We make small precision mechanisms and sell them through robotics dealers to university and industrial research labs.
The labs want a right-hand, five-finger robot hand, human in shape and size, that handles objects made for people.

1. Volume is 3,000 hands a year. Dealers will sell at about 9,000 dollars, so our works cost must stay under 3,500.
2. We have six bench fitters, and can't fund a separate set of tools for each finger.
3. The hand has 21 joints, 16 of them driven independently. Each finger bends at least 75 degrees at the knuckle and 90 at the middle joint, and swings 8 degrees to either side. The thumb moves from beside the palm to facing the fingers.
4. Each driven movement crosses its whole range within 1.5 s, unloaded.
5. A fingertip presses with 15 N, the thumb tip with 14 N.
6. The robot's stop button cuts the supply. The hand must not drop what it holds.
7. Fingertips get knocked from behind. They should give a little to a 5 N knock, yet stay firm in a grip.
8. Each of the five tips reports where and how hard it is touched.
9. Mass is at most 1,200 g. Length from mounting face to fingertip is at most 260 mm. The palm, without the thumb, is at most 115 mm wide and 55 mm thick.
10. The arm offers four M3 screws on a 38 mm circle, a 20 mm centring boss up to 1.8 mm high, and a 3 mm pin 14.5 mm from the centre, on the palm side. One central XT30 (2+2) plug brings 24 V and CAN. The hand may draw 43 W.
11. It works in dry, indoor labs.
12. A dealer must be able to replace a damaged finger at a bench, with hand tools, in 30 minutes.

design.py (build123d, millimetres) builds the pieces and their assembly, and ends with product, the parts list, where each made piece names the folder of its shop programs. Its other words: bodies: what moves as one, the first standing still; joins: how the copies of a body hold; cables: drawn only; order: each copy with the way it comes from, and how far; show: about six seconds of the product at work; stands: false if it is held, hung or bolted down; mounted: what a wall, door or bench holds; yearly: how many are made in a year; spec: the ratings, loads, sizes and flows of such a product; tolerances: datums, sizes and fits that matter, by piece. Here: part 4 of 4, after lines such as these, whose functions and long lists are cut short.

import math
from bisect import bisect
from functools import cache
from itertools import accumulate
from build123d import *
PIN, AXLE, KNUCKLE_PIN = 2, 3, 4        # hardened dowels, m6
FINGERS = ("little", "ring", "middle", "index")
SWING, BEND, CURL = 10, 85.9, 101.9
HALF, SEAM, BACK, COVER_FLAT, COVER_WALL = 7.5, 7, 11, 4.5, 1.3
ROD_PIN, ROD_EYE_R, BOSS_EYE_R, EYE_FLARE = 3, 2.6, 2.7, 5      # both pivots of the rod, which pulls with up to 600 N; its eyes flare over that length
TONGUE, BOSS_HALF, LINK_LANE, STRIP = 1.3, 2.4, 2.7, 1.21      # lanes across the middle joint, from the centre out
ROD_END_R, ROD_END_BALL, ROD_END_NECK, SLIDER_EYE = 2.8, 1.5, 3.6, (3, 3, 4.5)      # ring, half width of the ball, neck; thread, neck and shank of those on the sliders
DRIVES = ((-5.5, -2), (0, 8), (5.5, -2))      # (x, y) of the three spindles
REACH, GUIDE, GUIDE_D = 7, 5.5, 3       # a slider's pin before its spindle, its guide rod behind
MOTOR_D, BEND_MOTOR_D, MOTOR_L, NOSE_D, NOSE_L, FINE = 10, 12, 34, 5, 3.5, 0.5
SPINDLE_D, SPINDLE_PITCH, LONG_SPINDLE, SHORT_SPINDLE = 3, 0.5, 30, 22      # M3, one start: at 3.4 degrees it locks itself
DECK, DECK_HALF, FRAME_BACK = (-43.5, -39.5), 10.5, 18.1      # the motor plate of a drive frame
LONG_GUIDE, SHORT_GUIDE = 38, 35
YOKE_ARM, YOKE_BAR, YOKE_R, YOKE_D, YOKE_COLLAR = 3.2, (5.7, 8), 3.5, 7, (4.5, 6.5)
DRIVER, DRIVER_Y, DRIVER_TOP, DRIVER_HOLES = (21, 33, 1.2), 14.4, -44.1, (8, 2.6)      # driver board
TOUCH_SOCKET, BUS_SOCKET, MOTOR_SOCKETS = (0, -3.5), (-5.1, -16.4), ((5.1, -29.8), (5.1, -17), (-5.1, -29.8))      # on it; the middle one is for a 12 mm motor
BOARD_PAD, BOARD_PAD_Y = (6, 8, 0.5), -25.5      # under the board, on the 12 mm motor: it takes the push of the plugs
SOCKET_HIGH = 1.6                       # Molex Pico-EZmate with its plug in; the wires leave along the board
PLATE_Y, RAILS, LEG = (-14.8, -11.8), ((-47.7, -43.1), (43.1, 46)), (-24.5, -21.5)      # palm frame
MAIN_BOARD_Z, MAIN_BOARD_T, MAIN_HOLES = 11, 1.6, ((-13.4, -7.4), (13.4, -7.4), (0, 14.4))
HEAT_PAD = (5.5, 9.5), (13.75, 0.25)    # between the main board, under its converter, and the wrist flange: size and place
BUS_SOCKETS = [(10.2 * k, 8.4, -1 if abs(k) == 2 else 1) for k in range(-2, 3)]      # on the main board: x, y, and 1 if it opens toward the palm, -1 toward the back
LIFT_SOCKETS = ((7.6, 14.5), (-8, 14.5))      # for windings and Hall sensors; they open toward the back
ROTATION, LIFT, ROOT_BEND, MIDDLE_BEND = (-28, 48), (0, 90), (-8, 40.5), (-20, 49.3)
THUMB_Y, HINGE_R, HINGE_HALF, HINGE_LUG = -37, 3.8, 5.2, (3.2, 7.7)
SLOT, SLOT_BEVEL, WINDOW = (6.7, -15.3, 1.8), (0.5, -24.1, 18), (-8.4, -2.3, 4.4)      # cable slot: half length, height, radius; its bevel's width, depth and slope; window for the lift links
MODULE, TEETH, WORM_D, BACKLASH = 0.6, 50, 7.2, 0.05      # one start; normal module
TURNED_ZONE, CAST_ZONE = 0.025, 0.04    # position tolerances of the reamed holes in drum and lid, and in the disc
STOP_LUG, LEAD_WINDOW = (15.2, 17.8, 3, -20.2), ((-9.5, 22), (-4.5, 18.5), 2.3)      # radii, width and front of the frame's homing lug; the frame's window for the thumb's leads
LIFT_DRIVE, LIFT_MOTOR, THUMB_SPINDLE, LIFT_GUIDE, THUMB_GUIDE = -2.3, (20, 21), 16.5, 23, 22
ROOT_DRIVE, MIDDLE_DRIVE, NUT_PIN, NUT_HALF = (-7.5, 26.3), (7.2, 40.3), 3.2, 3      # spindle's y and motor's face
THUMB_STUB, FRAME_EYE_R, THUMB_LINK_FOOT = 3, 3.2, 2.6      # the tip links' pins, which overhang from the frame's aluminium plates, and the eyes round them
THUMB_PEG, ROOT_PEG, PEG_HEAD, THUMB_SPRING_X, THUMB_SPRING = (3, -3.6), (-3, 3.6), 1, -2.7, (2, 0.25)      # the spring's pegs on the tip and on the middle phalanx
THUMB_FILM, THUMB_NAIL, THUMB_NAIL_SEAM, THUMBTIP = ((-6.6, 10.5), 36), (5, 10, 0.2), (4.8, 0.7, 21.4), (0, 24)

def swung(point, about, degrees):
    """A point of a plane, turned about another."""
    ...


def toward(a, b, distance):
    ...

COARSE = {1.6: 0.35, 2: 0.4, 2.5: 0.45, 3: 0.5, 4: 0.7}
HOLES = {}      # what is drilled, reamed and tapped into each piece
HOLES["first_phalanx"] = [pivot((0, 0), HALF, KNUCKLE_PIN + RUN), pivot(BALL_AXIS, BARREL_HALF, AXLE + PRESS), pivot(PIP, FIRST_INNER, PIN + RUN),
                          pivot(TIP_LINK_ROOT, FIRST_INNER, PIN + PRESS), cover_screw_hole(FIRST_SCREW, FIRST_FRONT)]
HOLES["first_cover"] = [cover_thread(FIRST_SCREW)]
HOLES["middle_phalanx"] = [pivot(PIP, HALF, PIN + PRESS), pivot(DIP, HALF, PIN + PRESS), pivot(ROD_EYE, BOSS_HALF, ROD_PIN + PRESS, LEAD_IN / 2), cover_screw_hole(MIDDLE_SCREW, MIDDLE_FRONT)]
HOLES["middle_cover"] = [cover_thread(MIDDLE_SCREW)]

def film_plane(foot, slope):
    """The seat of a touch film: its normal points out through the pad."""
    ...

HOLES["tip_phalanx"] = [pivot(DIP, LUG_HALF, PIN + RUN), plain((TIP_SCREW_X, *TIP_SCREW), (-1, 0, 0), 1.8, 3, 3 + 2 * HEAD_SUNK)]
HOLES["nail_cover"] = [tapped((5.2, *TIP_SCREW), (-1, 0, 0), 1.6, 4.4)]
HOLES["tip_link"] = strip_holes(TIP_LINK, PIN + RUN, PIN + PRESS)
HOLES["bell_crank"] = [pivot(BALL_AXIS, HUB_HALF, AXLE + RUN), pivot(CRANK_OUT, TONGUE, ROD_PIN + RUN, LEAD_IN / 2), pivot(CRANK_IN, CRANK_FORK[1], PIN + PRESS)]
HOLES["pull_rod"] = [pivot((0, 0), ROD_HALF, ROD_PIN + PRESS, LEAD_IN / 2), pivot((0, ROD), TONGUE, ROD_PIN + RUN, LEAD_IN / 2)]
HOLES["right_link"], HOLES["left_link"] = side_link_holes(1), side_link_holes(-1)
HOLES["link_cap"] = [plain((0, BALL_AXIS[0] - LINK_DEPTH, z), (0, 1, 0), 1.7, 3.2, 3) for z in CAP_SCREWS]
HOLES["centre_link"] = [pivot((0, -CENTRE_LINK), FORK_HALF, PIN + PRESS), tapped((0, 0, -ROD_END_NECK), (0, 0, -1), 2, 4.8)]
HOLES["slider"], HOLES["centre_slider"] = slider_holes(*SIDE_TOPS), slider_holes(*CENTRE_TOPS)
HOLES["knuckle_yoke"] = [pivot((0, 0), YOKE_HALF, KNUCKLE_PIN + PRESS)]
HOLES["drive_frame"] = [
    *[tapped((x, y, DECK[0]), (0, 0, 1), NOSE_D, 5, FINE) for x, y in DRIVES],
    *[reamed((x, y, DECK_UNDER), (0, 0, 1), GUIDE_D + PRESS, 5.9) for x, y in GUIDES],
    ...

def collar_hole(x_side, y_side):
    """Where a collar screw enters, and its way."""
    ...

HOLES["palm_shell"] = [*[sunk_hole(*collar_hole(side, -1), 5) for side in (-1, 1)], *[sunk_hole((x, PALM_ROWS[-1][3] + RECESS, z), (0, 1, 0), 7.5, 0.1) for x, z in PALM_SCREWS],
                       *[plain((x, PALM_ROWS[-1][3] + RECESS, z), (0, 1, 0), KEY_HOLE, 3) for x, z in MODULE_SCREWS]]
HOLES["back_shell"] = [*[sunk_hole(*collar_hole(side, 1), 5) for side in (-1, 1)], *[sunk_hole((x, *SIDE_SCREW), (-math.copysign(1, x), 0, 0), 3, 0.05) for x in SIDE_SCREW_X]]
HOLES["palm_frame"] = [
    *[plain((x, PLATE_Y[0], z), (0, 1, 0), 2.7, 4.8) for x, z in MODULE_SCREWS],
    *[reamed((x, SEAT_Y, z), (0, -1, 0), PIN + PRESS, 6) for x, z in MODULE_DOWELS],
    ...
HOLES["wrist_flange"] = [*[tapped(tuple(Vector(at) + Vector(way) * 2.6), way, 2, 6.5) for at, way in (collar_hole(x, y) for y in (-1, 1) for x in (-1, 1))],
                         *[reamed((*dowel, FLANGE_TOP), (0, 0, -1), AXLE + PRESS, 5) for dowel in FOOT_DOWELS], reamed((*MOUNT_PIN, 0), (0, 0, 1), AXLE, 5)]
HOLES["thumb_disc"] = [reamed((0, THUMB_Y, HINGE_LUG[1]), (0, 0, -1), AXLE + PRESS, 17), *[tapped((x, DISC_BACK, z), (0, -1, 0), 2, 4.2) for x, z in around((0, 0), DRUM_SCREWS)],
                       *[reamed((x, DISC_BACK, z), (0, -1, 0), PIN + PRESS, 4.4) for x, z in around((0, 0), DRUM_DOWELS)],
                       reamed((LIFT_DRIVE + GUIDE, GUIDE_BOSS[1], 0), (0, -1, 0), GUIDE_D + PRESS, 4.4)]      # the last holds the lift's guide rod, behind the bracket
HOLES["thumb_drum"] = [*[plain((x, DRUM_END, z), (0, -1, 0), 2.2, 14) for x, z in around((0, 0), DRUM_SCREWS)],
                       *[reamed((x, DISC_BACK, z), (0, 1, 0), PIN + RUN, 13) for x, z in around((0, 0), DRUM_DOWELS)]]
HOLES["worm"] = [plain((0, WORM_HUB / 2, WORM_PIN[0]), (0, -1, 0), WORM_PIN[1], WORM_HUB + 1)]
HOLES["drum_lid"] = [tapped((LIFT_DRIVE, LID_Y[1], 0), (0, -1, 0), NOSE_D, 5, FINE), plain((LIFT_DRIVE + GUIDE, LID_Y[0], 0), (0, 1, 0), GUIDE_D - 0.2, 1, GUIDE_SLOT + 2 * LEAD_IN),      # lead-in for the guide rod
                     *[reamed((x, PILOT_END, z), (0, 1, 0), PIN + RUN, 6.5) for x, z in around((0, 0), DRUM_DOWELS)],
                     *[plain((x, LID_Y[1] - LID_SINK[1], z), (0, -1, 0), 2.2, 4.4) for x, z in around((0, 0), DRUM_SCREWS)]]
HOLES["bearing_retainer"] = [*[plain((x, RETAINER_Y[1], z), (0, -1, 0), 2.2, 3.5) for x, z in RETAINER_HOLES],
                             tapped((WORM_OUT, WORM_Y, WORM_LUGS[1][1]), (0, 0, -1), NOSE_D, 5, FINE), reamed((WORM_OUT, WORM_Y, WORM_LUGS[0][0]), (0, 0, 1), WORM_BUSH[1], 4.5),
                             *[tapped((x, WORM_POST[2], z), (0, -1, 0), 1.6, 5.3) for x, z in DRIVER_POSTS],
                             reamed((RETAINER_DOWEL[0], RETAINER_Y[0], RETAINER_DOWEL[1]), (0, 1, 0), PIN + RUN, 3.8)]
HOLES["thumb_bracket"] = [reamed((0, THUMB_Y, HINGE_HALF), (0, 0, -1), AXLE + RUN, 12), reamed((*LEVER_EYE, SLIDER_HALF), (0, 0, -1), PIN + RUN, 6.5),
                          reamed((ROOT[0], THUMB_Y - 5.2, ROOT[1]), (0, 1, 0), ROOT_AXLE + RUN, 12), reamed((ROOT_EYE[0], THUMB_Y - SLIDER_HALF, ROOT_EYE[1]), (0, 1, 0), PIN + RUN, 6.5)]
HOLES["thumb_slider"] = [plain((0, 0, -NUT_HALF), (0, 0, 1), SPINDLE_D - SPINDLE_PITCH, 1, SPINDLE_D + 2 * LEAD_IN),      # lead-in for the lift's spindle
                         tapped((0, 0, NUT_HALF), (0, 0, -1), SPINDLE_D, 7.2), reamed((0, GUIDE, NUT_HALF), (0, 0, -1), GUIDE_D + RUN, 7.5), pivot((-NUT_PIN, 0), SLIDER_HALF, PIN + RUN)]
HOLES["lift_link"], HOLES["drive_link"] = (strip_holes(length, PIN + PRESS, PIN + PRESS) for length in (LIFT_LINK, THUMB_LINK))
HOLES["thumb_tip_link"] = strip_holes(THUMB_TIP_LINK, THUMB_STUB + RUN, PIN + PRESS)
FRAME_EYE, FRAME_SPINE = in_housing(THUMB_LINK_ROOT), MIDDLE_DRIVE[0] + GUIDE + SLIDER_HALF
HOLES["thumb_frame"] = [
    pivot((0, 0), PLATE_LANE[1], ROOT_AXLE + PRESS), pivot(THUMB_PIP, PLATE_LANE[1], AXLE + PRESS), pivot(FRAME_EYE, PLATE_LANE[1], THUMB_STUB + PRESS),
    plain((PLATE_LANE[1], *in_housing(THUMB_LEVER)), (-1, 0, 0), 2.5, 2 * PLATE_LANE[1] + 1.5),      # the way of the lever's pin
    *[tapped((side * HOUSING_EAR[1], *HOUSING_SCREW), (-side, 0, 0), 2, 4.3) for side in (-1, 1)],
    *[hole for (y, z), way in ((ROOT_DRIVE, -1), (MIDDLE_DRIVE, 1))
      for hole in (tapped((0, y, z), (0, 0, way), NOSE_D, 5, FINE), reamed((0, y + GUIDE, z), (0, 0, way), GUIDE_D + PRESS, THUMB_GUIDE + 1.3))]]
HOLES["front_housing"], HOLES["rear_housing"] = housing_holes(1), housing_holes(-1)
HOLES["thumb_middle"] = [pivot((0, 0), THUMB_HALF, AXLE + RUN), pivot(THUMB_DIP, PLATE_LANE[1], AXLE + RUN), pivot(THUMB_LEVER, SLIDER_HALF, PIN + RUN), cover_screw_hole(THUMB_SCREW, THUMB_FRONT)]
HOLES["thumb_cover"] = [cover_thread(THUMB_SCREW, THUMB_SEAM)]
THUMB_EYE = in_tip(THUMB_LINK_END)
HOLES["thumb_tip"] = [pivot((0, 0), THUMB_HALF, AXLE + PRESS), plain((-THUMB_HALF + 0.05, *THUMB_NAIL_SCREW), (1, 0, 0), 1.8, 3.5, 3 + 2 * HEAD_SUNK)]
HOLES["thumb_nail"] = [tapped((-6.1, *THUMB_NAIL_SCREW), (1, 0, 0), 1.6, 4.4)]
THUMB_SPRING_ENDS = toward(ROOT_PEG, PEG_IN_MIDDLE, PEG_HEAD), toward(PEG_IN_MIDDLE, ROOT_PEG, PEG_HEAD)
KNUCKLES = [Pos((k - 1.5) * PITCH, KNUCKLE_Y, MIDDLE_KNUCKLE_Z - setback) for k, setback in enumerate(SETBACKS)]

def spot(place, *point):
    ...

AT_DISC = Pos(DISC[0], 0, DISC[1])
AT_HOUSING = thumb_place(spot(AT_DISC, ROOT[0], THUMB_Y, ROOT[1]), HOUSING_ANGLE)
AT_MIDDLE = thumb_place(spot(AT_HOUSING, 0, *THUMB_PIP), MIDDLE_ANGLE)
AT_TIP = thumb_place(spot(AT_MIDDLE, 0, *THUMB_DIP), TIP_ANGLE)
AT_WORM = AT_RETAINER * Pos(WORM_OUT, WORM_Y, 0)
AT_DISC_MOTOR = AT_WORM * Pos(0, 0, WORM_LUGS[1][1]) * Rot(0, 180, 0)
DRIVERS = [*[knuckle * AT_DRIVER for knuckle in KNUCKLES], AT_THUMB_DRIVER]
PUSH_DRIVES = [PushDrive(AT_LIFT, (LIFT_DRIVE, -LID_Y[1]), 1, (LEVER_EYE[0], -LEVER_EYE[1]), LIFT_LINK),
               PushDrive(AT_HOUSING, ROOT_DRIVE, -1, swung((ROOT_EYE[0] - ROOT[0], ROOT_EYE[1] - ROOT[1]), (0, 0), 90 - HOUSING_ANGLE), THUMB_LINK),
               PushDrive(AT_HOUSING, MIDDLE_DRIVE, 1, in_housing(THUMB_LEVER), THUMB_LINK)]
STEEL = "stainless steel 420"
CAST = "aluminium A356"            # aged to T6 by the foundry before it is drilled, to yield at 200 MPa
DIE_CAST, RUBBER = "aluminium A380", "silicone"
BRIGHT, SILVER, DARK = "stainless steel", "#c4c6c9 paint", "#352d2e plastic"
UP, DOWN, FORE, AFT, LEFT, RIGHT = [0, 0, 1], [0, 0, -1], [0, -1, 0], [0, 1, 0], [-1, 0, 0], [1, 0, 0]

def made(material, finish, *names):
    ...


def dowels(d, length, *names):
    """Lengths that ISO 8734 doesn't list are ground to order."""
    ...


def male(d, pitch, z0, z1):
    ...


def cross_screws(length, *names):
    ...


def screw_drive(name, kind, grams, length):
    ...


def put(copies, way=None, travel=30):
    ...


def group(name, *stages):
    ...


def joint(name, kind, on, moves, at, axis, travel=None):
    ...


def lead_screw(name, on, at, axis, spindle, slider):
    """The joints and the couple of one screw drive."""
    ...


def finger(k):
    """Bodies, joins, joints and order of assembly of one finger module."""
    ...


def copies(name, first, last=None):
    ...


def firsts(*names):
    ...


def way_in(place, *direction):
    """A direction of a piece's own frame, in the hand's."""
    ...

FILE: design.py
def thumb():
    """Bodies, joins, joints and order of assembly of the thumb and its base."""
    disc_, drum, lid, bracket, frame, middle, tip, film, tip_pad, cushion, spring = firsts(
        "Thumb disc", "Thumb drum", "Drum lid", "Thumb bracket", "Thumb frame", "Thumb middle", "Thumb tip", "Thumb film", "Thumb tip pad", "Thumb cushion", "Thumb spring")
    hinge_pin, axle, front, rear, housing_pad, cover, pad, cover_screw, link_pin, nail_cover, nail_screw = firsts(
        "Hinge pin", "Root axle", "Front housing", "Rear housing", "Housing pad", "Thumb cover", "Thumb pad", "Thumb cover screw", "Thumb link pin", "Thumb nail", "Thumb nail screw")
    liner, bush, retainer, worm, worm_pin, worm_bush = firsts("Slot liner", "Thumb lead bush", "Bearing retainer", "Worm", "Worm pin", "Worm bush")
    drum_dowels, drum_screws, disc_drive = copies("Drum dowel", 1, 2), copies("Drum screw", 1, 3), firsts("Disc motor", "Disc shaft")
    motors, spindles = (firsts(f"Lift {part}") + copies(f"Thumb {part}", 1, 2) for part in ("motor", "spindle"))
    guides, sliders, pins = firsts("Lift guide rod") + copies("Thumb guide rod", 1, 2), copies("Thumb slider", 1, 3), [copies("Drive pin", k, k + 1) for k in (1, 3, 5)]
    links = [copies("Lift link", 1, 2), copies("Drive link", 1, 2), copies("Drive link", 3, 4)]
    joint_pins, tip_links, stubs, root_screws, housing_screws = (copies(name, 1, 2) for name in ("Thumb joint pin", "Thumb tip link", "Thumb stub pin", "Root screw", "Housing screw"))
    bodies = {"worm": [worm, worm_pin, disc_drive[1]], "thumb disc": [disc_, liner, drum, lid, hinge_pin, motors[0], guides[0], *copies("Inner ring", 1, 2), *drum_dowels, *drum_screws],
              "thumb bracket": [bracket], "thumb housing": [frame, axle, front, rear, housing_pad, *motors[1:], *guides[1:], joint_pins[0], *stubs, *root_screws, *housing_screws],
              "thumb middle": [middle, cover, pad, cover_screw, spring], "thumb tip links": [*tip_links, link_pin],
              "thumb tip": [tip, nail_cover, nail_screw, film, tip_pad, cushion, bush, joint_pins[1]]}
    joints = [joint("thumb rotation", "hinge", "palm", "thumb disc", AT_DISC.position, FORE, ROTATION),
              joint("worm turn", "hinge", "palm", "worm", AT_WORM.position, way_in(AT_WORM, 0, 0, 1)),
              joint("thumb lift", "hinge", "thumb disc", "thumb bracket", spot(AT_DISC, 0, THUMB_Y, 0), DOWN, LIFT),
              joint("thumb root", "hinge", "thumb bracket", "thumb housing", AT_HOUSING.position, FORE, ROOT_BEND),
              joint("thumb middle joint", "hinge", "thumb housing", "thumb middle", AT_MIDDLE.position, FORE, MIDDLE_BEND),
              joint("thumb tip joint", "hinge", "thumb middle", "thumb tip", AT_TIP.position, FORE),
              joint("thumb tip link pivot", "hinge", "thumb housing", "thumb tip links", spot(AT_HOUSING, 0, *FRAME_EYE), FORE)]
    loops = [{"between": ["thumb tip links", "thumb tip"], "at": spot(AT_TIP, 0, *THUMB_EYE), "axis": FORE}]
    couples = [{"follows": "worm turn", "drive": "thumb rotation", "ratio": -TEETH, "between": [worm, lid]}]
    pressed = [(hinge_pin, disc_), (axle, frame), *zip(guides, (disc_, frame, frame)), *zip(joint_pins, (frame, tip)), (worm_bush, retainer), (worm_pin, worm),
               *[(dowel, disc_) for dowel in drum_dowels], *[(stub, frame) for stub in stubs], *[(link_pin, link) for link in tip_links]]
    rods = []
    for j, (drive, name, on, moves) in enumerate(zip(PUSH_DRIVES, ("lift", "root", "thumb bend"), ("thumb disc", "thumb housing", "thumb housing"), ("thumb bracket", "thumb bracket", "thumb middle"))):
        across, back = way_in(drive.frame, 1, 0, 0), way_in(drive.frame, -1, 0, 0)
        bodies |= {f"{name} spindle": [spindles[j]], f"{name} slider": [sliders[j]], f"{name} links": [*links[j], *pins[j]]}
        pair, couple = lead_screw(name, on, drive.slider.position, way_in(drive.frame, 0, 0, 1), spindles[j], sliders[j])
        joints += [*pair, joint(f"{name} link pivot", "hinge", f"{name} slider", f"{name} links", spot(drive.frame, 0, *drive.pin), across)]
        loops.append({"between": [f"{name} links", moves], "at": spot(drive.frame, 0, *drive.eye), "axis": across})
        couples.append(couple)
        pressed += [(pin, link) for pin in pins[j] for link in links[j]]
        rods.append(group(f"{name} rod", put(sliders[j]), put(links[j][0], back), put(links[j][1], across), put(pins[j][0], across)))
    along, behind = way_in(AT_HOUSING, 0, 0, 1), way_in(AT_HOUSING, 0, 0, -1)
    seat = way_in(AT_TIP * film_plane(*THUMB_FILM).location, 0, 0, 1)
    before, toward_motor = way_in(AT_HOUSING, 0, -1, 0), way_in(AT_WORM, 0, 0, 1)
    base = [put(firsts("Outer ring", "Inner ring"), AFT), put(["Outer ring-2", "Inner ring-2"], AFT),
            put("Retainer dowel-1", AFT), group("retainer", put(retainer), put(worm_bush, way_in(AT_WORM, 0, 0, -1))), put("@retainer", AFT), put(copies("Retainer screw", 1, 4), AFT),
            put(lid, AFT), {"put": [worm], "path": [way_in(AT_WORM, 1.6, 0, 0), [0, 30, 0]]},      # the worm goes sideways into the wheel's throat, and then keeps the lid on its pilot
            put(disc_drive, toward_motor), put(worm_pin, AFT)]
    digit = [group(
        "thumb",
        put(frame), rods[2], put("@thumb bend rod", before), rods[1], put("@root rod", before), put(guides[1], along, 60), put([motors[1], spindles[1]], along, 70),
        group("thumb phalanges",
              put(middle),
              group("thumb tip", put(tip), put(film, seat), put(tip_pad, seat), put(bush, way_in(AT_TIP, 0, 1, 0)), put(nail_cover, way_in(AT_TIP, 0, 1, 0)), put(nail_screw, AFT),
                    put(cushion, FORE), put(tip_links[0], way_in(AT_TIP, 0, -1, -1)), put(tip_links[1], way_in(AT_TIP, 0, -1, -1)), put(link_pin, FORE)),
              {"put": ["@thumb tip"], "path": [way_in(AT_MIDDLE, 0, 0, 4), way_in(AT_MIDDLE, 0, 30, 0)]}, put(joint_pins[1], FORE)),
        put("@thumb phalanges", along, 50), put(joint_pins[0], FORE), put(pins[2][1], FORE), put(stubs[0], AFT), put(stubs[1], FORE),
        put(guides[2], behind, 60), put([motors[2], spindles[2]], behind, 70), put(bracket, behind), put(axle, FORE), put(pins[1][1], FORE),
        put(spring, way_in(AT_MIDDLE, 0, 1, 0)), put(cover, way_in(AT_MIDDLE, 0, 1, 0)), put(cover_screw, way_in(AT_MIDDLE, 0, -1, 0)), put(pad, way_in(AT_MIDDLE, 0, -1, 0)),
        put(front, FORE), put(rear, AFT), put([root_screws[0], housing_screws[0]], FORE), put([root_screws[1], housing_screws[1]], AFT), put(housing_pad, way_in(AT_HOUSING, 0, -1, 0))),
        group("thumb on its disc", put(disc_), put(liner, FORE), put(guides[0], AFT), put(drum_dowels, AFT), rods[0], put("@lift rod", AFT, 45),      # all in the open
              put("@thumb", FORE), put(hinge_pin, UP), put(pins[0][1], DOWN), put(drum, AFT)),
        put("@thumb on its disc", FORE, 60),      # the bearings centre the drum, then the dowels and last the guide rod slide into the lid, which the worm holds still
        put(drum_screws, AFT), put([motors[0], spindles[0]], AFT, 40)]      # rod and links hold the slider in line with the spindle
    glued = ((housing_pad, front), (housing_pad, rear), (pad, middle), (film, tip), (tip_pad, tip), (cushion, tip), (bush, tip), (liner, disc_))
    return {"bodies": bodies, "joints": joints, "loops": loops, "couples": couples, "base": base, "digit": digit, "cables": thumb_cables(),
            "joins": [[*pair, "press"] for pair in pressed] + [[*pair, "glue"] for pair in glued],
            "drives": [{"joint": "thumb rotation", "by": disc_drive, "rated": 1.9, "peak": 2.8, "speed": 112},
                       {"joint": "thumb lift", "by": [motors[0], spindles[0]], "rated": 1.4, "peak": 2.1, "speed": 188},
                       {"joint": "thumb root", "by": [motors[1], spindles[1]], "rated": 2.1, "peak": 3.1, "speed": 41},
                       {"joint": "thumb middle joint", "by": [motors[2], spindles[2]], "rated": 1.3, "peak": 1.9, "speed": 62}],
            "springs": [{"copy": spring, "from": ["thumb middle", spot(AT_MIDDLE, THUMB_SPRING_X, *THUMB_SPRING_ENDS[0])],
                         "to": ["thumb tip", spot(AT_MIDDLE, THUMB_SPRING_X, *THUMB_SPRING_ENDS[1])]}],
            "tools": [{"on": tip_pad, "at": spot(AT_TIP, 0, *THUMBTIP), "payload_kg": 1.4}]}


MOTOR_LEAD, TOUCH_LEAD, RIBBON = (0.5, "black rubber"), (0.6, "black rubber"), (0.8, "grey plastic")      # thickness and finish of the leads, which are flat
BUS_WAYS = [[((-13, 16.5, 24), UP), ((-22, 17.5, 38), (-0.4, 0, 1))], [((-4, 15.5, 25), UP), ((-4.5, 16.5, 42), UP)], [((21, 12, 23), (0.5, 0, 1)), ((22, 15, 44), (-0.3, 0, 1))],
            [((27, 13, 30), (0.3, 0, 1))]]      # past the thumb's driver board and its lift motor


def route(body, place, *points):
    """Points of a cable on one body, each (x, y, z) and its direction in the frame place."""
    return [[body, spot(place, *point), way_in(place, *direction)] for point, direction in points]


def cable(kind, *legs):
    return {"d": kind[0], "finish": kind[1], "through": [stop for leg in legs for stop in leg]}


def into_socket(driver, socket):
    """The end of a lead in a socket of a driver board; all of them open toward its foot."""
    (x, y), z = socket, DRIVER[2] + SOCKET_HIGH / 2
    return route("palm", driver, ((x, y - 3.5, z), AFT), ((x, y - 1, z), AFT))


def over_foot(driver, socket):
    """The same for a lead from the board's foot, which passes over the sockets in its way."""
    x, y = socket
    return route("palm", driver, *[((x, 3 - DRIVER[1], DRIVER[2] + SOCKET_HIGH + 1), AFT)] * (y > 6 - DRIVER[1])) + into_socket(driver, socket)


def round_foot(driver, socket, x):
    """The same for a motor's lead, which comes round the foot from under the board."""
    return route("palm", driver, ((x, -DRIVER[1] - 3.6, -0.6), UP)) + over_foot(driver, socket)


def from_main(socket):
    """The start of a ribbon, which leaves its socket along the main board and turns up."""
    x, y, way = socket
    return route("palm", Pos(x, y, MAIN_BOARD_Z + MAIN_BOARD_T + SOCKET_HIGH / 2), ((0, 0, 0), (0, -way, 0)), ((0, -2.4 * way, 0), (0, -way, 0)), ((0, -5 * way, 2.8), UP))


def slack_loop(z, radius=3.2, length=6):
    """One loose turn of a touch lead under a finger's cover; it draws in as the joints bend."""
    return [((-radius, 7, z), DOWN), ((0, 7.4, z - radius - length / 2), RIGHT), ((radius, 7.8, z), UP), ((0, 8.2, z + radius + length / 2), LEFT), ((-radius, 8.2, z - 1), DOWN)]

def finger_cables(k):
    f, knuckle, driver, motor_end = FINGERS[k], KNUCKLES[k], DRIVERS[k], DECK[0] - MOTOR_L
    starts = [[((1.6 * x, y + 3.4, motor_end + 2.6), (x / 20, 1, 0)), ((1.6 * x, 8, motor_end + 1.5), (0, 1, -0.6))] if x else [((x, y, motor_end), DOWN)] for x, y in DRIVES]
    motors = [cable(MOTOR_LEAD, route("palm", knuckle, *start), round_foot(driver, socket, -1.2 * x)) for (x, _), start, socket in zip(DRIVES, starts, MOTOR_SOCKETS)]
    touch = cable(TOUCH_LEAD, route(f"{f} tip", knuckle, ((-2.7, -5, 81), AFT), ((-2.7, -1.5, 81), AFT), ((-2.7, 3.5, 75.5), DOWN)),
                  route(f"{f} middle", knuckle, ((-3.5, 5, 64), DOWN), *slack_loop(53), ((-3.4, 6, 45), DOWN)),
                  route(f"{f} first", knuckle, *slack_loop(35), ((-3.4, 7, 24), DOWN), ((-3.6, 6.5, 12), DOWN)),
                  route("palm", knuckle, ((-8.2, 12, 1), DOWN), ((-9.4, 17.2, -36), DOWN), ((-6.4, 19, -47), DOWN), ((-3.2, 18.2, -55), RIGHT)), into_socket(driver, TOUCH_SOCKET))
    bus = cable(RIBBON, from_main(BUS_SOCKETS[k + 1]), route("palm", Pos(), *BUS_WAYS[k]), over_foot(driver, BUS_SOCKET))
    return [*motors, touch, bus]


def through_disc(x):
    """A lead's way from the root of the thumb through the disc's slot, round a loop that rolls behind the disc as it turns, and through the frame's window."""
    def on_arc(radius, angle, way):
        (u, v), (du, dv) = swung((radius, 0), (0, 0), angle), swung((0, way), (0, 0), angle)
        return (u, -16.9, v), (du, 0, dv)

    inner, outer, (u, v) = 15.4 + 0.7 * x, 21.4 - 0.7 * x, toward(*LEAD_WINDOW[:2], 3 + 1.5 * x)
    turn = swung(((inner + outer) / 2, (outer - inner) / 2), (0, 0), 312)
    return [*route("thumb housing", AT_HOUSING, ((x - 5, 3, -5.5), (0, -0.5, -1))),
            *route("thumb disc", AT_DISC, ((2 * x, -26, SLOT[1]), AFT), ((2 * x, -21, SLOT[1]), AFT), on_arc(inner, 292, 1)),
            *route("palm", AT_DISC, ((turn[0], -16.9, turn[1]), (math.cos(math.radians(312)), 0, math.sin(math.radians(312)))), *[on_arc(outer, angle, -1) for angle in (305, 275, 245)]),
            *route("palm", Pos(), ((u, PLATE_Y[0] + 0.5, v), AFT), ((u, PLATE_Y[1], v), AFT), ((u + 1, 6, v + 2), AFT))]


def thumb_cables():
    driver, (root_y, root_z), (middle_y, middle_z) = DRIVERS[-1], ROOT_DRIVE, MIDDLE_DRIVE
    above = DRIVER[2] + SOCKET_HIGH + 2.4
    turn = lambda z: [((-7.6, -8, z), DOWN), ((-7.9, -3, z - 5), AFT), ((-8.2, 2, z), UP), ((-8.5, -3, z + 5), FORE), ((-8.8, -8, z - 1), DOWN)]      # slack for lift and root
    lane = lambda y, z: route("thumb housing", AT_HOUSING, ((-8.6, y - 8, 52), DOWN), *turn(z), ((-8.6, y + 7.5, 9), DOWN))
    hairpin = route("thumb housing", AT_HOUSING, ((-MOTOR_D / 2, middle_y + 1.5, middle_z - MOTOR_L + 2.6), LEFT), ((-9.5, 10.5, 14), UP), ((-9.6, 7.5, 24), FORE), ((-9.6, 4.5, 17), DOWN), ((-8.2, 8.6, 7), DOWN))
    to_foot = lambda socket: route("palm", driver, ((-11, -17, above), (1, -0.5, 0)), ((socket[0], 2 - DRIVER[1], above), FORE), ((socket[0], -DRIVER[1] - 2.6, above - 1.6), DOWN)) + into_socket(driver, socket)
    lift_lead = lambda socket, y: cable(
        MOTOR_LEAD, route("thumb disc", AT_DISC, ((LIFT_DRIVE, y, -LIFT_MOTOR[0] / 2), DOWN)),
        route("palm", Pos(), ((4, y, 21.5), LEFT), ((socket[0] - 7, y + 0.4, 19.5), DOWN), ((socket[0] - 3, 17.6, 17.4), RIGHT)),
        route("palm", Pos(*socket, MAIN_BOARD_Z + MAIN_BOARD_T + SOCKET_HIGH / 2), ((0, 4, 1.7), DOWN), ((0, 2.2, 0), FORE), ((0, 0, 0), FORE)))
    return [
        cable(MOTOR_LEAD, route("thumb housing", AT_HOUSING, ((-MOTOR_D / 2, root_y, root_z + MOTOR_L - 2.6), LEFT)), lane(0, 43), through_disc(-1), to_foot(MOTOR_SOCKETS[0])),
        cable(MOTOR_LEAD, hairpin, through_disc(1), to_foot(MOTOR_SOCKETS[2])),
        cable(MOTOR_LEAD, route("palm", AT_DISC_MOTOR, ((0, 0, -MOTOR_L), DOWN)), round_foot(driver, MOTOR_SOCKETS[1], 2)),
        cable(TOUCH_LEAD, route("thumb tip", AT_TIP, ((-2.7, -5.2, 12.5), AFT), ((-2.7, -1.5, 12.5), AFT), ((-2.4, 1, 9.5), DOWN), ((-2.7, -2.5, 0.5), (0, -0.2, -1))),      # between the two pins
              route("thumb middle", AT_MIDDLE, ((-2.7, 1.5, 25), (0, -0.3, -1)), ((-4.4, -4, 8), DOWN)), route("thumb housing", AT_HOUSING, ((-5, -8, 63), (-1, -0.5, -1))),
              lane(-1.5, 30), through_disc(0), route("palm", driver, ((-10, -11.5, above), RIGHT)), into_socket(driver, TOUCH_SOCKET)),
        cable(RIBBON, from_main(BUS_SOCKETS[0]), route("palm", driver, ((-11, -30, above + 1), (0.6, 0.6, 0.3)), ((BUS_SOCKET[0] - 1, BUS_SOCKET[1] - 8, above - 1), AFT)), into_socket(driver, BUS_SOCKET)),
        *[lift_lead(socket, y) for socket, y in zip(LIFT_SOCKETS, (15.6, 16.4))]]


def iso(standard, *names):
    return {name: {"bought": standard} for name in names}


def sunk_screws(length, finish, *names):
    return {name: {"bought": f"countersunk socket screw DIN 7991 M2x{length}", "material": "stainless steel 304", "finish": finish,
                   "threads": male(2, COARSE[2], -1, -length)} for name in names}


def dowelled(folder, zone):
    """Close positions for the holes that a piece of the thumb's drum has reamed along its axis."""
    return {"features": [{"at": [round(u + 2 * way, 3) for u, way in zip(h["at"], h["along"])], "d": h["ream"], "size": "H7", "position": zone}
                         for h in HOLES[folder] if "ream" in h and h["along"][1]]}


def closing(knuckle, middle, fingers=FINGERS):
    return {f"{f} {name}": angle for f in fingers for name, angle in (("knuckle", knuckle), ("middle joint", middle))}


def spreading(angle):
    return {f"{f} swing": angle * (k - 1.5) / 1.5 for k, f in enumerate(FINGERS)}


def thumb_pose(rotation, lift, root, middle):
    return {"thumb rotation": rotation, "thumb lift": lift, "thumb root": root, "thumb middle joint": middle}


SMALL_MOTOR = "coreless gear motor 10 mm with encoder, 12 V, 3.15 mNm at 1.15 A, 40000 rpm idle, two stages"
LARGE_MOTOR = "coreless gear motor 12 mm with encoder, 12 V, 4 mNm at 1.4 A, 40000 rpm idle, two stages"
FLAT_MOTOR = "brushless outrunner gear motor 20 mm with Hall sensors, 12 V, 7 mNm at 2.5 A, 40000 rpm idle, two stages"
ROD_END, SLIDER_ROD_END = ({"bought": f"hardened miniature rod end, lined, bore 2, M{d}", "material": "stainless steel 420", "finish": BRIGHT} for d in (2, 3))
THIN_RING = {"bought": "thin-section ball bearing 6705, 25 x 32 x 4, of a back-to-back pair matched for light preload and to a width of 8 within 0.01", "material": "bearing steel 100Cr6", "finish": "steel", "grams": 3.5}
TOUCH = {"bought": "piezoresistive touch array, 6 x 12 cells, with scanning chip", "material": "PET", "finish": "#b8742a plastic", "grams": 0.1}
DISC_DRIVE = {"bought": f"{LARGE_MOTOR}, 42:1, with preloaded thrust bearing", "material": "stainless steel 304", "finish": BRIGHT}
DIGITS = [*map(finger, range(len(FINGERS))), thumb()]
gathered = lambda key: [item for digit in DIGITS for item in digit[key]]

product = {
    "name": "Five-finger linkage hand",
    "yearly": 3000,
    "pieces": {
        **made(DIE_CAST, SILVER, "Palm shell", "Back shell", "First cover", "Middle cover", "Nail cover", "Front housing", "Rear housing", "Thumb nail"), **made(CAST, SILVER, "Thumb cover"),
        **made(STEEL, BRIGHT, "First phalanx", "Middle phalanx", "Tip phalanx", "Bell crank", "Pull rod", "Left link", "Right link", "Link cap", "Centre link", "Knuckle yoke", "Thumb disc",
               "Thumb bracket", "Thumb middle", "Thumb tip", "Root axle", "Worm"),
        **made("stainless steel 304", BRIGHT, "Tip link", "Lift link", "Drive link", "Thumb tip link", "Tip spring", "Thumb spring"),
        **made("stainless steel 420", BRIGHT, "Ball axle"),
        **made("phosphor bronze", "phosphor bronze", "Slider", "Centre slider", "Thumb slider", "Drum lid"),
        **made(CAST, "aluminium", "Drive frame", "Palm frame", "Bearing retainer"),
        **made("aluminium 7075-T6", "aluminium", "Wrist flange", "Thumb drum", "Thumb frame"),
        **made(RUBBER, DARK, "First pad", "Middle pad", "Tip pad", "Palm pad", "Left back pad", "Right back pad", "Housing pad", "Thumb pad", "Thumb tip pad"),
        **{name: {"folder": "tip_cushion", "material": "rubber NBR", "finish": "black rubber"} for name in ("Tip cushion", "Thumb cushion")},      # 90 Shore A
        **{name: {"folder": "lead_bush", "material": RUBBER, "finish": DARK} for name in ("Lead bush", "Thumb lead bush")}, **made(RUBBER, DARK, "Slot liner", "Window liner"),
        **made("FR4", "green", "Main board", "Driver board"),
        **screw_drive("Knuckle", f"{SMALL_MOTOR}, 19:1", 16, LONG_SPINDLE), **screw_drive("Bend", f"{LARGE_MOTOR}, 32:1", 22, SHORT_SPINDLE),
        **screw_drive("Thumb", f"{SMALL_MOTOR}, 32:1", 16, THUMB_SPINDLE), **screw_drive("Lift", f"{FLAT_MOTOR}, 20:1", 27, THUMB_SPINDLE),
        "Disc motor": {**DISC_DRIVE, "grams": 22, "threads": male(NOSE_D, FINE, 0, NOSE_L)}, "Disc shaft": {**DISC_DRIVE, "grams": 2},
        **dowels(GUIDE_D, LONG_GUIDE, "Long guide rod"), **dowels(GUIDE_D, SHORT_GUIDE, "Short guide rod"), **dowels(GUIDE_D, THUMB_GUIDE, "Thumb guide rod"),
        **dowels(GUIDE_D, LIFT_GUIDE, "Lift guide rod"), **dowels(KNUCKLE_PIN, round(HALF - YOKE_ARM, 1), "Knuckle pin"), **dowels(AXLE, 8, "Flange dowel"), **dowels(PIN, 20, "Drum dowel"),
        **dowels(PIN, 3, "Stub pin"), **dowels(ROD_PIN, 2 * BOSS_HALF, "Rod pin", "Boss pin"), **dowels(PIN, 5, "Centre link pin"), **dowels(PIN, 6, "Link pin", "Crank pin", "Module dowel", "Retainer dowel"),
        **dowels(PIN, 7.5, "Drive pin"), **dowels(PIN, 8, "Tip link pin"), **dowels(PIN, 10, "Thumb link pin"), **dowels(PIN, 14, "Joint pin"),
        **dowels(AXLE, 15, "Hinge pin"), **dowels(AXLE, 16, "Thumb joint pin"), **dowels(THUMB_STUB, 3, "Thumb stub pin"),
        **cross_screws(4, "Cap screw", "Nail screw", "Thumb nail screw"), **cross_screws(14, "Middle cover screw", "Thumb cover screw"), **cross_screws(16, "First cover screw"),
        **sunk_screws(5, BRIGHT, "Side screw"), **sunk_screws(6, BRIGHT, "Housing screw"), **sunk_screws(8, "blackened steel", "Collar screw"), **sunk_screws(10, BRIGHT, "Palm screw", "Root screw"),
        **iso("ISO4762 M1.6x5", "Driver screw"), **iso("ISO4762 M2x6", "Board screw", "Retainer screw"), **iso("ISO4762 M2x18", "Drum screw"),
        **iso("ISO4762 M2.5x8", "Module screw"), **iso("ISO4762 M4x12", "Flange screw"), **iso("DIN6799 5", "Yoke clip"),
        "Rod end": {**ROD_END, "threads": male(2, COARSE[2], -ROD_END_NECK, -ROD_END_NECK - 4)}, "Rod end ball": ROD_END,
        "Slider rod end": {**SLIDER_ROD_END, "threads": male(SLIDER_EYE[0], COARSE[3], -SLIDER_EYE[1], -sum(SLIDER_EYE[1:]))}, "Slider ball": SLIDER_ROD_END,
        "Swing bush": {"bought": "wrapped plain bush ISO 3547, steel with PTFE, 7 x 9 x 10", "material": "steel DC01", "finish": "steel", "grams": 1.8},
        "Worm bush": {"bought": "wrapped plain bush ISO 3547, steel with PTFE, 3 x 4.5 x 3", "material": "steel DC01", "finish": "steel"},
        "Board pad": {"bought": "self-adhesive silicone gap pad, {} x {} x {}".format(*BOARD_PAD), "material": RUBBER, "finish": "grey plastic"},
        "Heat pad": {"bought": "self-adhesive soft silicone gap pad, 6 W/(m K), {} x {} x 2.5, pressed to 2".format(*HEAT_PAD[0]), "material": RUBBER, "finish": "grey plastic"},
        "Worm pin": {"bought": "spring pin ISO 8752, 1 x 5", "material": "spring steel", "finish": "steel"},
        "Outer ring": THIN_RING, "Inner ring": THIN_RING, "Touch film": TOUCH, "Thumb film": TOUCH,
        "Wrist socket": {"bought": "board socket XT30 (2+2), 15 A", "material": "PA6", "finish": "black plastic", "grams": 1.5}},
    "bodies": {"palm": ["Palm frame-1"], **{name: members for digit in DIGITS for name, members in digit["bodies"].items()}},
    # Screws, rod ends and the motors' noses are set with medium threadlocker; pivots, spindles and the worm are greased.
    # Pins are pressed flush, with a feeler of PLAY between the links. The pads lie on peelable adhesive film, and come off to reach the screws and touch films under them.
    "joins": [*gathered("joins"), ["Wrist socket-1", "Main board-1", "solder"], ["Palm pad-1", "Palm shell-1", "glue"], ["Window liner-1", "Palm frame-1", "glue"], ["Heat pad-1", "Wrist flange-1", "glue"],
              *[[pad, "Back shell-1", "glue"] for pad in firsts("Left back pad", "Right back pad")],
              *[[*pair, "glue"] for pair in zip(copies("Board pad", 1, 5), copies("Driver board", 1, 5))],
              *[[dowel, "Palm frame-1", "press"] for dowel in (*copies("Module dowel", 1, 8), "Retainer dowel-1")], *[[dowel, "Wrist flange-1", "press"] for dowel in copies("Flange dowel", 1, 2)]],
    # The dowels' holes of disc, drum and lid are reamed through the same bushed jig plate, and checked with a two-pin gauge.
    "tolerances": {"Thumb disc": dowelled("thumb_disc", CAST_ZONE), "Thumb drum": dowelled("thumb_drum", TURNED_ZONE), "Drum lid": dowelled("drum_lid", TURNED_ZONE)},
    # Drives: a gearhead passes 0.81 of its torque, and a greased spindle asks 0.236 N mm a newton. At the bridges' current limits, and less the guides' friction,
    # the sliders push with 178 N (knuckle; levers 9, and 6.2 for the swing), 405 N (bend; 5.5, and 2.5 at the least), 312 N (thumb; 10.3 and 6.8) and 430 N (lift; 4.9 at the least).
    # The worm passes 0.43, and gives 2.9 N m; two teeth of the throated wheel bear on 7 mm of line, at 310 MPa rated and 380 at the peak.
    # Spindles and worm lock themselves, so a grip holds without current and there is no brake.
    # The encoders count the motors' turns; each controller senses its supply, and saves its counts as that falls.
    # The hand finds its zeros anew by the motors' current at a stop: a finger curls until its phalanges meet, then leans back until both side sliders meet their lugs;
    # the thumb's sliders run against their frame or the lid, and the disc's rib against the frame's lug.
    **{key: gathered(key) for key in ("joints", "loops", "couples", "springs", "drives", "tools")},
    # Supply: 24 to 48 V, 1.8 A at most, and CAN come in at the wrist socket; the arm's stop button cuts this supply.
    # Main board: fuse, reverse diode, damping store and a flat 60 V surge clamp; a step-down converter gives 12 V, 3.5 A, and a regulator 3.3 V, 0.05 A.
    # The converter sits over the heat pad, on 40 plated holes that lead its heat through the board, and a sensor beside it cuts the current at 90 degrees Celsius.
    # 12 V and the inner bus run through a 3 A fuse and a six-wire ribbon, two wires to a pole, to each of the five driver boards, which make their own 3.3 V.
    # A driver board has three H-bridges, limited to 1.15, 1.4 and 1.15 A; each motor has a six-wire lead for winding and encoder, each touch array a four-wire one. A contact bears 1.5 A.
    # A motor draws its full current only while it builds up a grip, at half the voltage or less; the controllers share the converter's 3.5 A out, 3 A at most to a board, as the hand's 1.8 A asks.
    # They also hold the mean draw over two minutes to 20 W, so that the hand's skin burns nobody.
    # The thumb's driver board serves the root, disc and middle motors and the thumb's touch array; the lift motor's three-phase bridge is on the main board,
    # and is limited to 2.5 A at the crest, 1.8 A in the mean, for a three-way plug of 2 A.
    # A ribbon ends in a Hirose DF52 plug at its driver board, and motors and touch arrays in Pico-EZmate plugs of six and four ways, so none fits another kind's socket there.
    # Every lead has its own keyed plug, and all are plugged in from behind before the back shell goes on; the plugs are left undrawn
    "cables": gathered("cables"),
    "order": [put("Palm frame-1"), put("Window liner-1", AFT), put(copies("Module dowel", 1, 8), AFT), *DIGITS[-1]["base"],
              group("wrist", put("Wrist flange-1"), put(copies("Flange dowel", 1, 2), UP), put("Heat pad-1", UP), group("main board", put("Main board-1"), put("Wrist socket-1", DOWN)), put("@main board", UP),
                    put(copies("Board screw", 1, 3), UP)),
              put("@wrist", DOWN), put(copies("Flange screw", 1, 2), DOWN),
              *[stage for f, digit in zip(FINGERS, DIGITS) for stage in (*digit["order"], put(f"@{f} module", AFT, 60))], put(copies("Module screw", 1, 8), FORE),
              put("Palm shell-1", FORE, 60), put(copies("Palm screw", 1, 2), FORE), put("Palm pad-1", FORE),
              *DIGITS[-1]["digit"], group("thumb driver", put("Driver board-5"), put("Board pad-5", FORE)), put("@thumb driver", AFT), put(copies("Driver screw", 9, 10), AFT),
              put("Back shell-1", AFT, 60), put("Side screw-1", LEFT), put("Side screw-2", RIGHT),
              *[put(screw, list(-Vector(collar_hole(x, y)[1]))) for screw, (x, y) in zip(copies("Collar screw", 1, 4), ((-1, -1), (1, -1), (-1, 1), (1, 1)))],
              put(firsts("Left back pad", "Right back pad"), AFT)],
    "show": [{"move": {**spreading(SWING), **thumb_pose(-20, 0, -8, -20)}, "seconds": 0.8},
             {"move": {**spreading(0), **thumb_pose(0, 0, 0, 0)}, "seconds": 0.6},
             {"move": {**closing(45, 45, ["index"]), **thumb_pose(15, 75, 15, 15)}, "seconds": 1.2},
             {"move": {**closing(0, 0, ["index"]), **thumb_pose(0, 60, 0, 0)}, "seconds": 0.8},
             {"move": closing(0, CURL), "seconds": 1},
             {"move": {**closing(65, 80), **thumb_pose(-10, 85, 5, 40)}, "seconds": 1.4},
             {"move": {**closing(0, 0), **thumb_pose(0, 0, 0, 0)}, "seconds": 1.2}],
    "stands": False, "mounted": ["Wrist flange-1"],
    "spec": {"grams": 1200, "volts": 24, "watts": 43, "size": [None, None, 235], "mates": [["Wrist flange-1", "PCD 38"]],
             "loads": [{"on": "Tip pad-3", "newtons": 15, "way": AFT}, {"on": "Thumb tip pad-1", "newtons": 14, "way": way_in(AT_TIP, 0, 1, 0)}]},
}
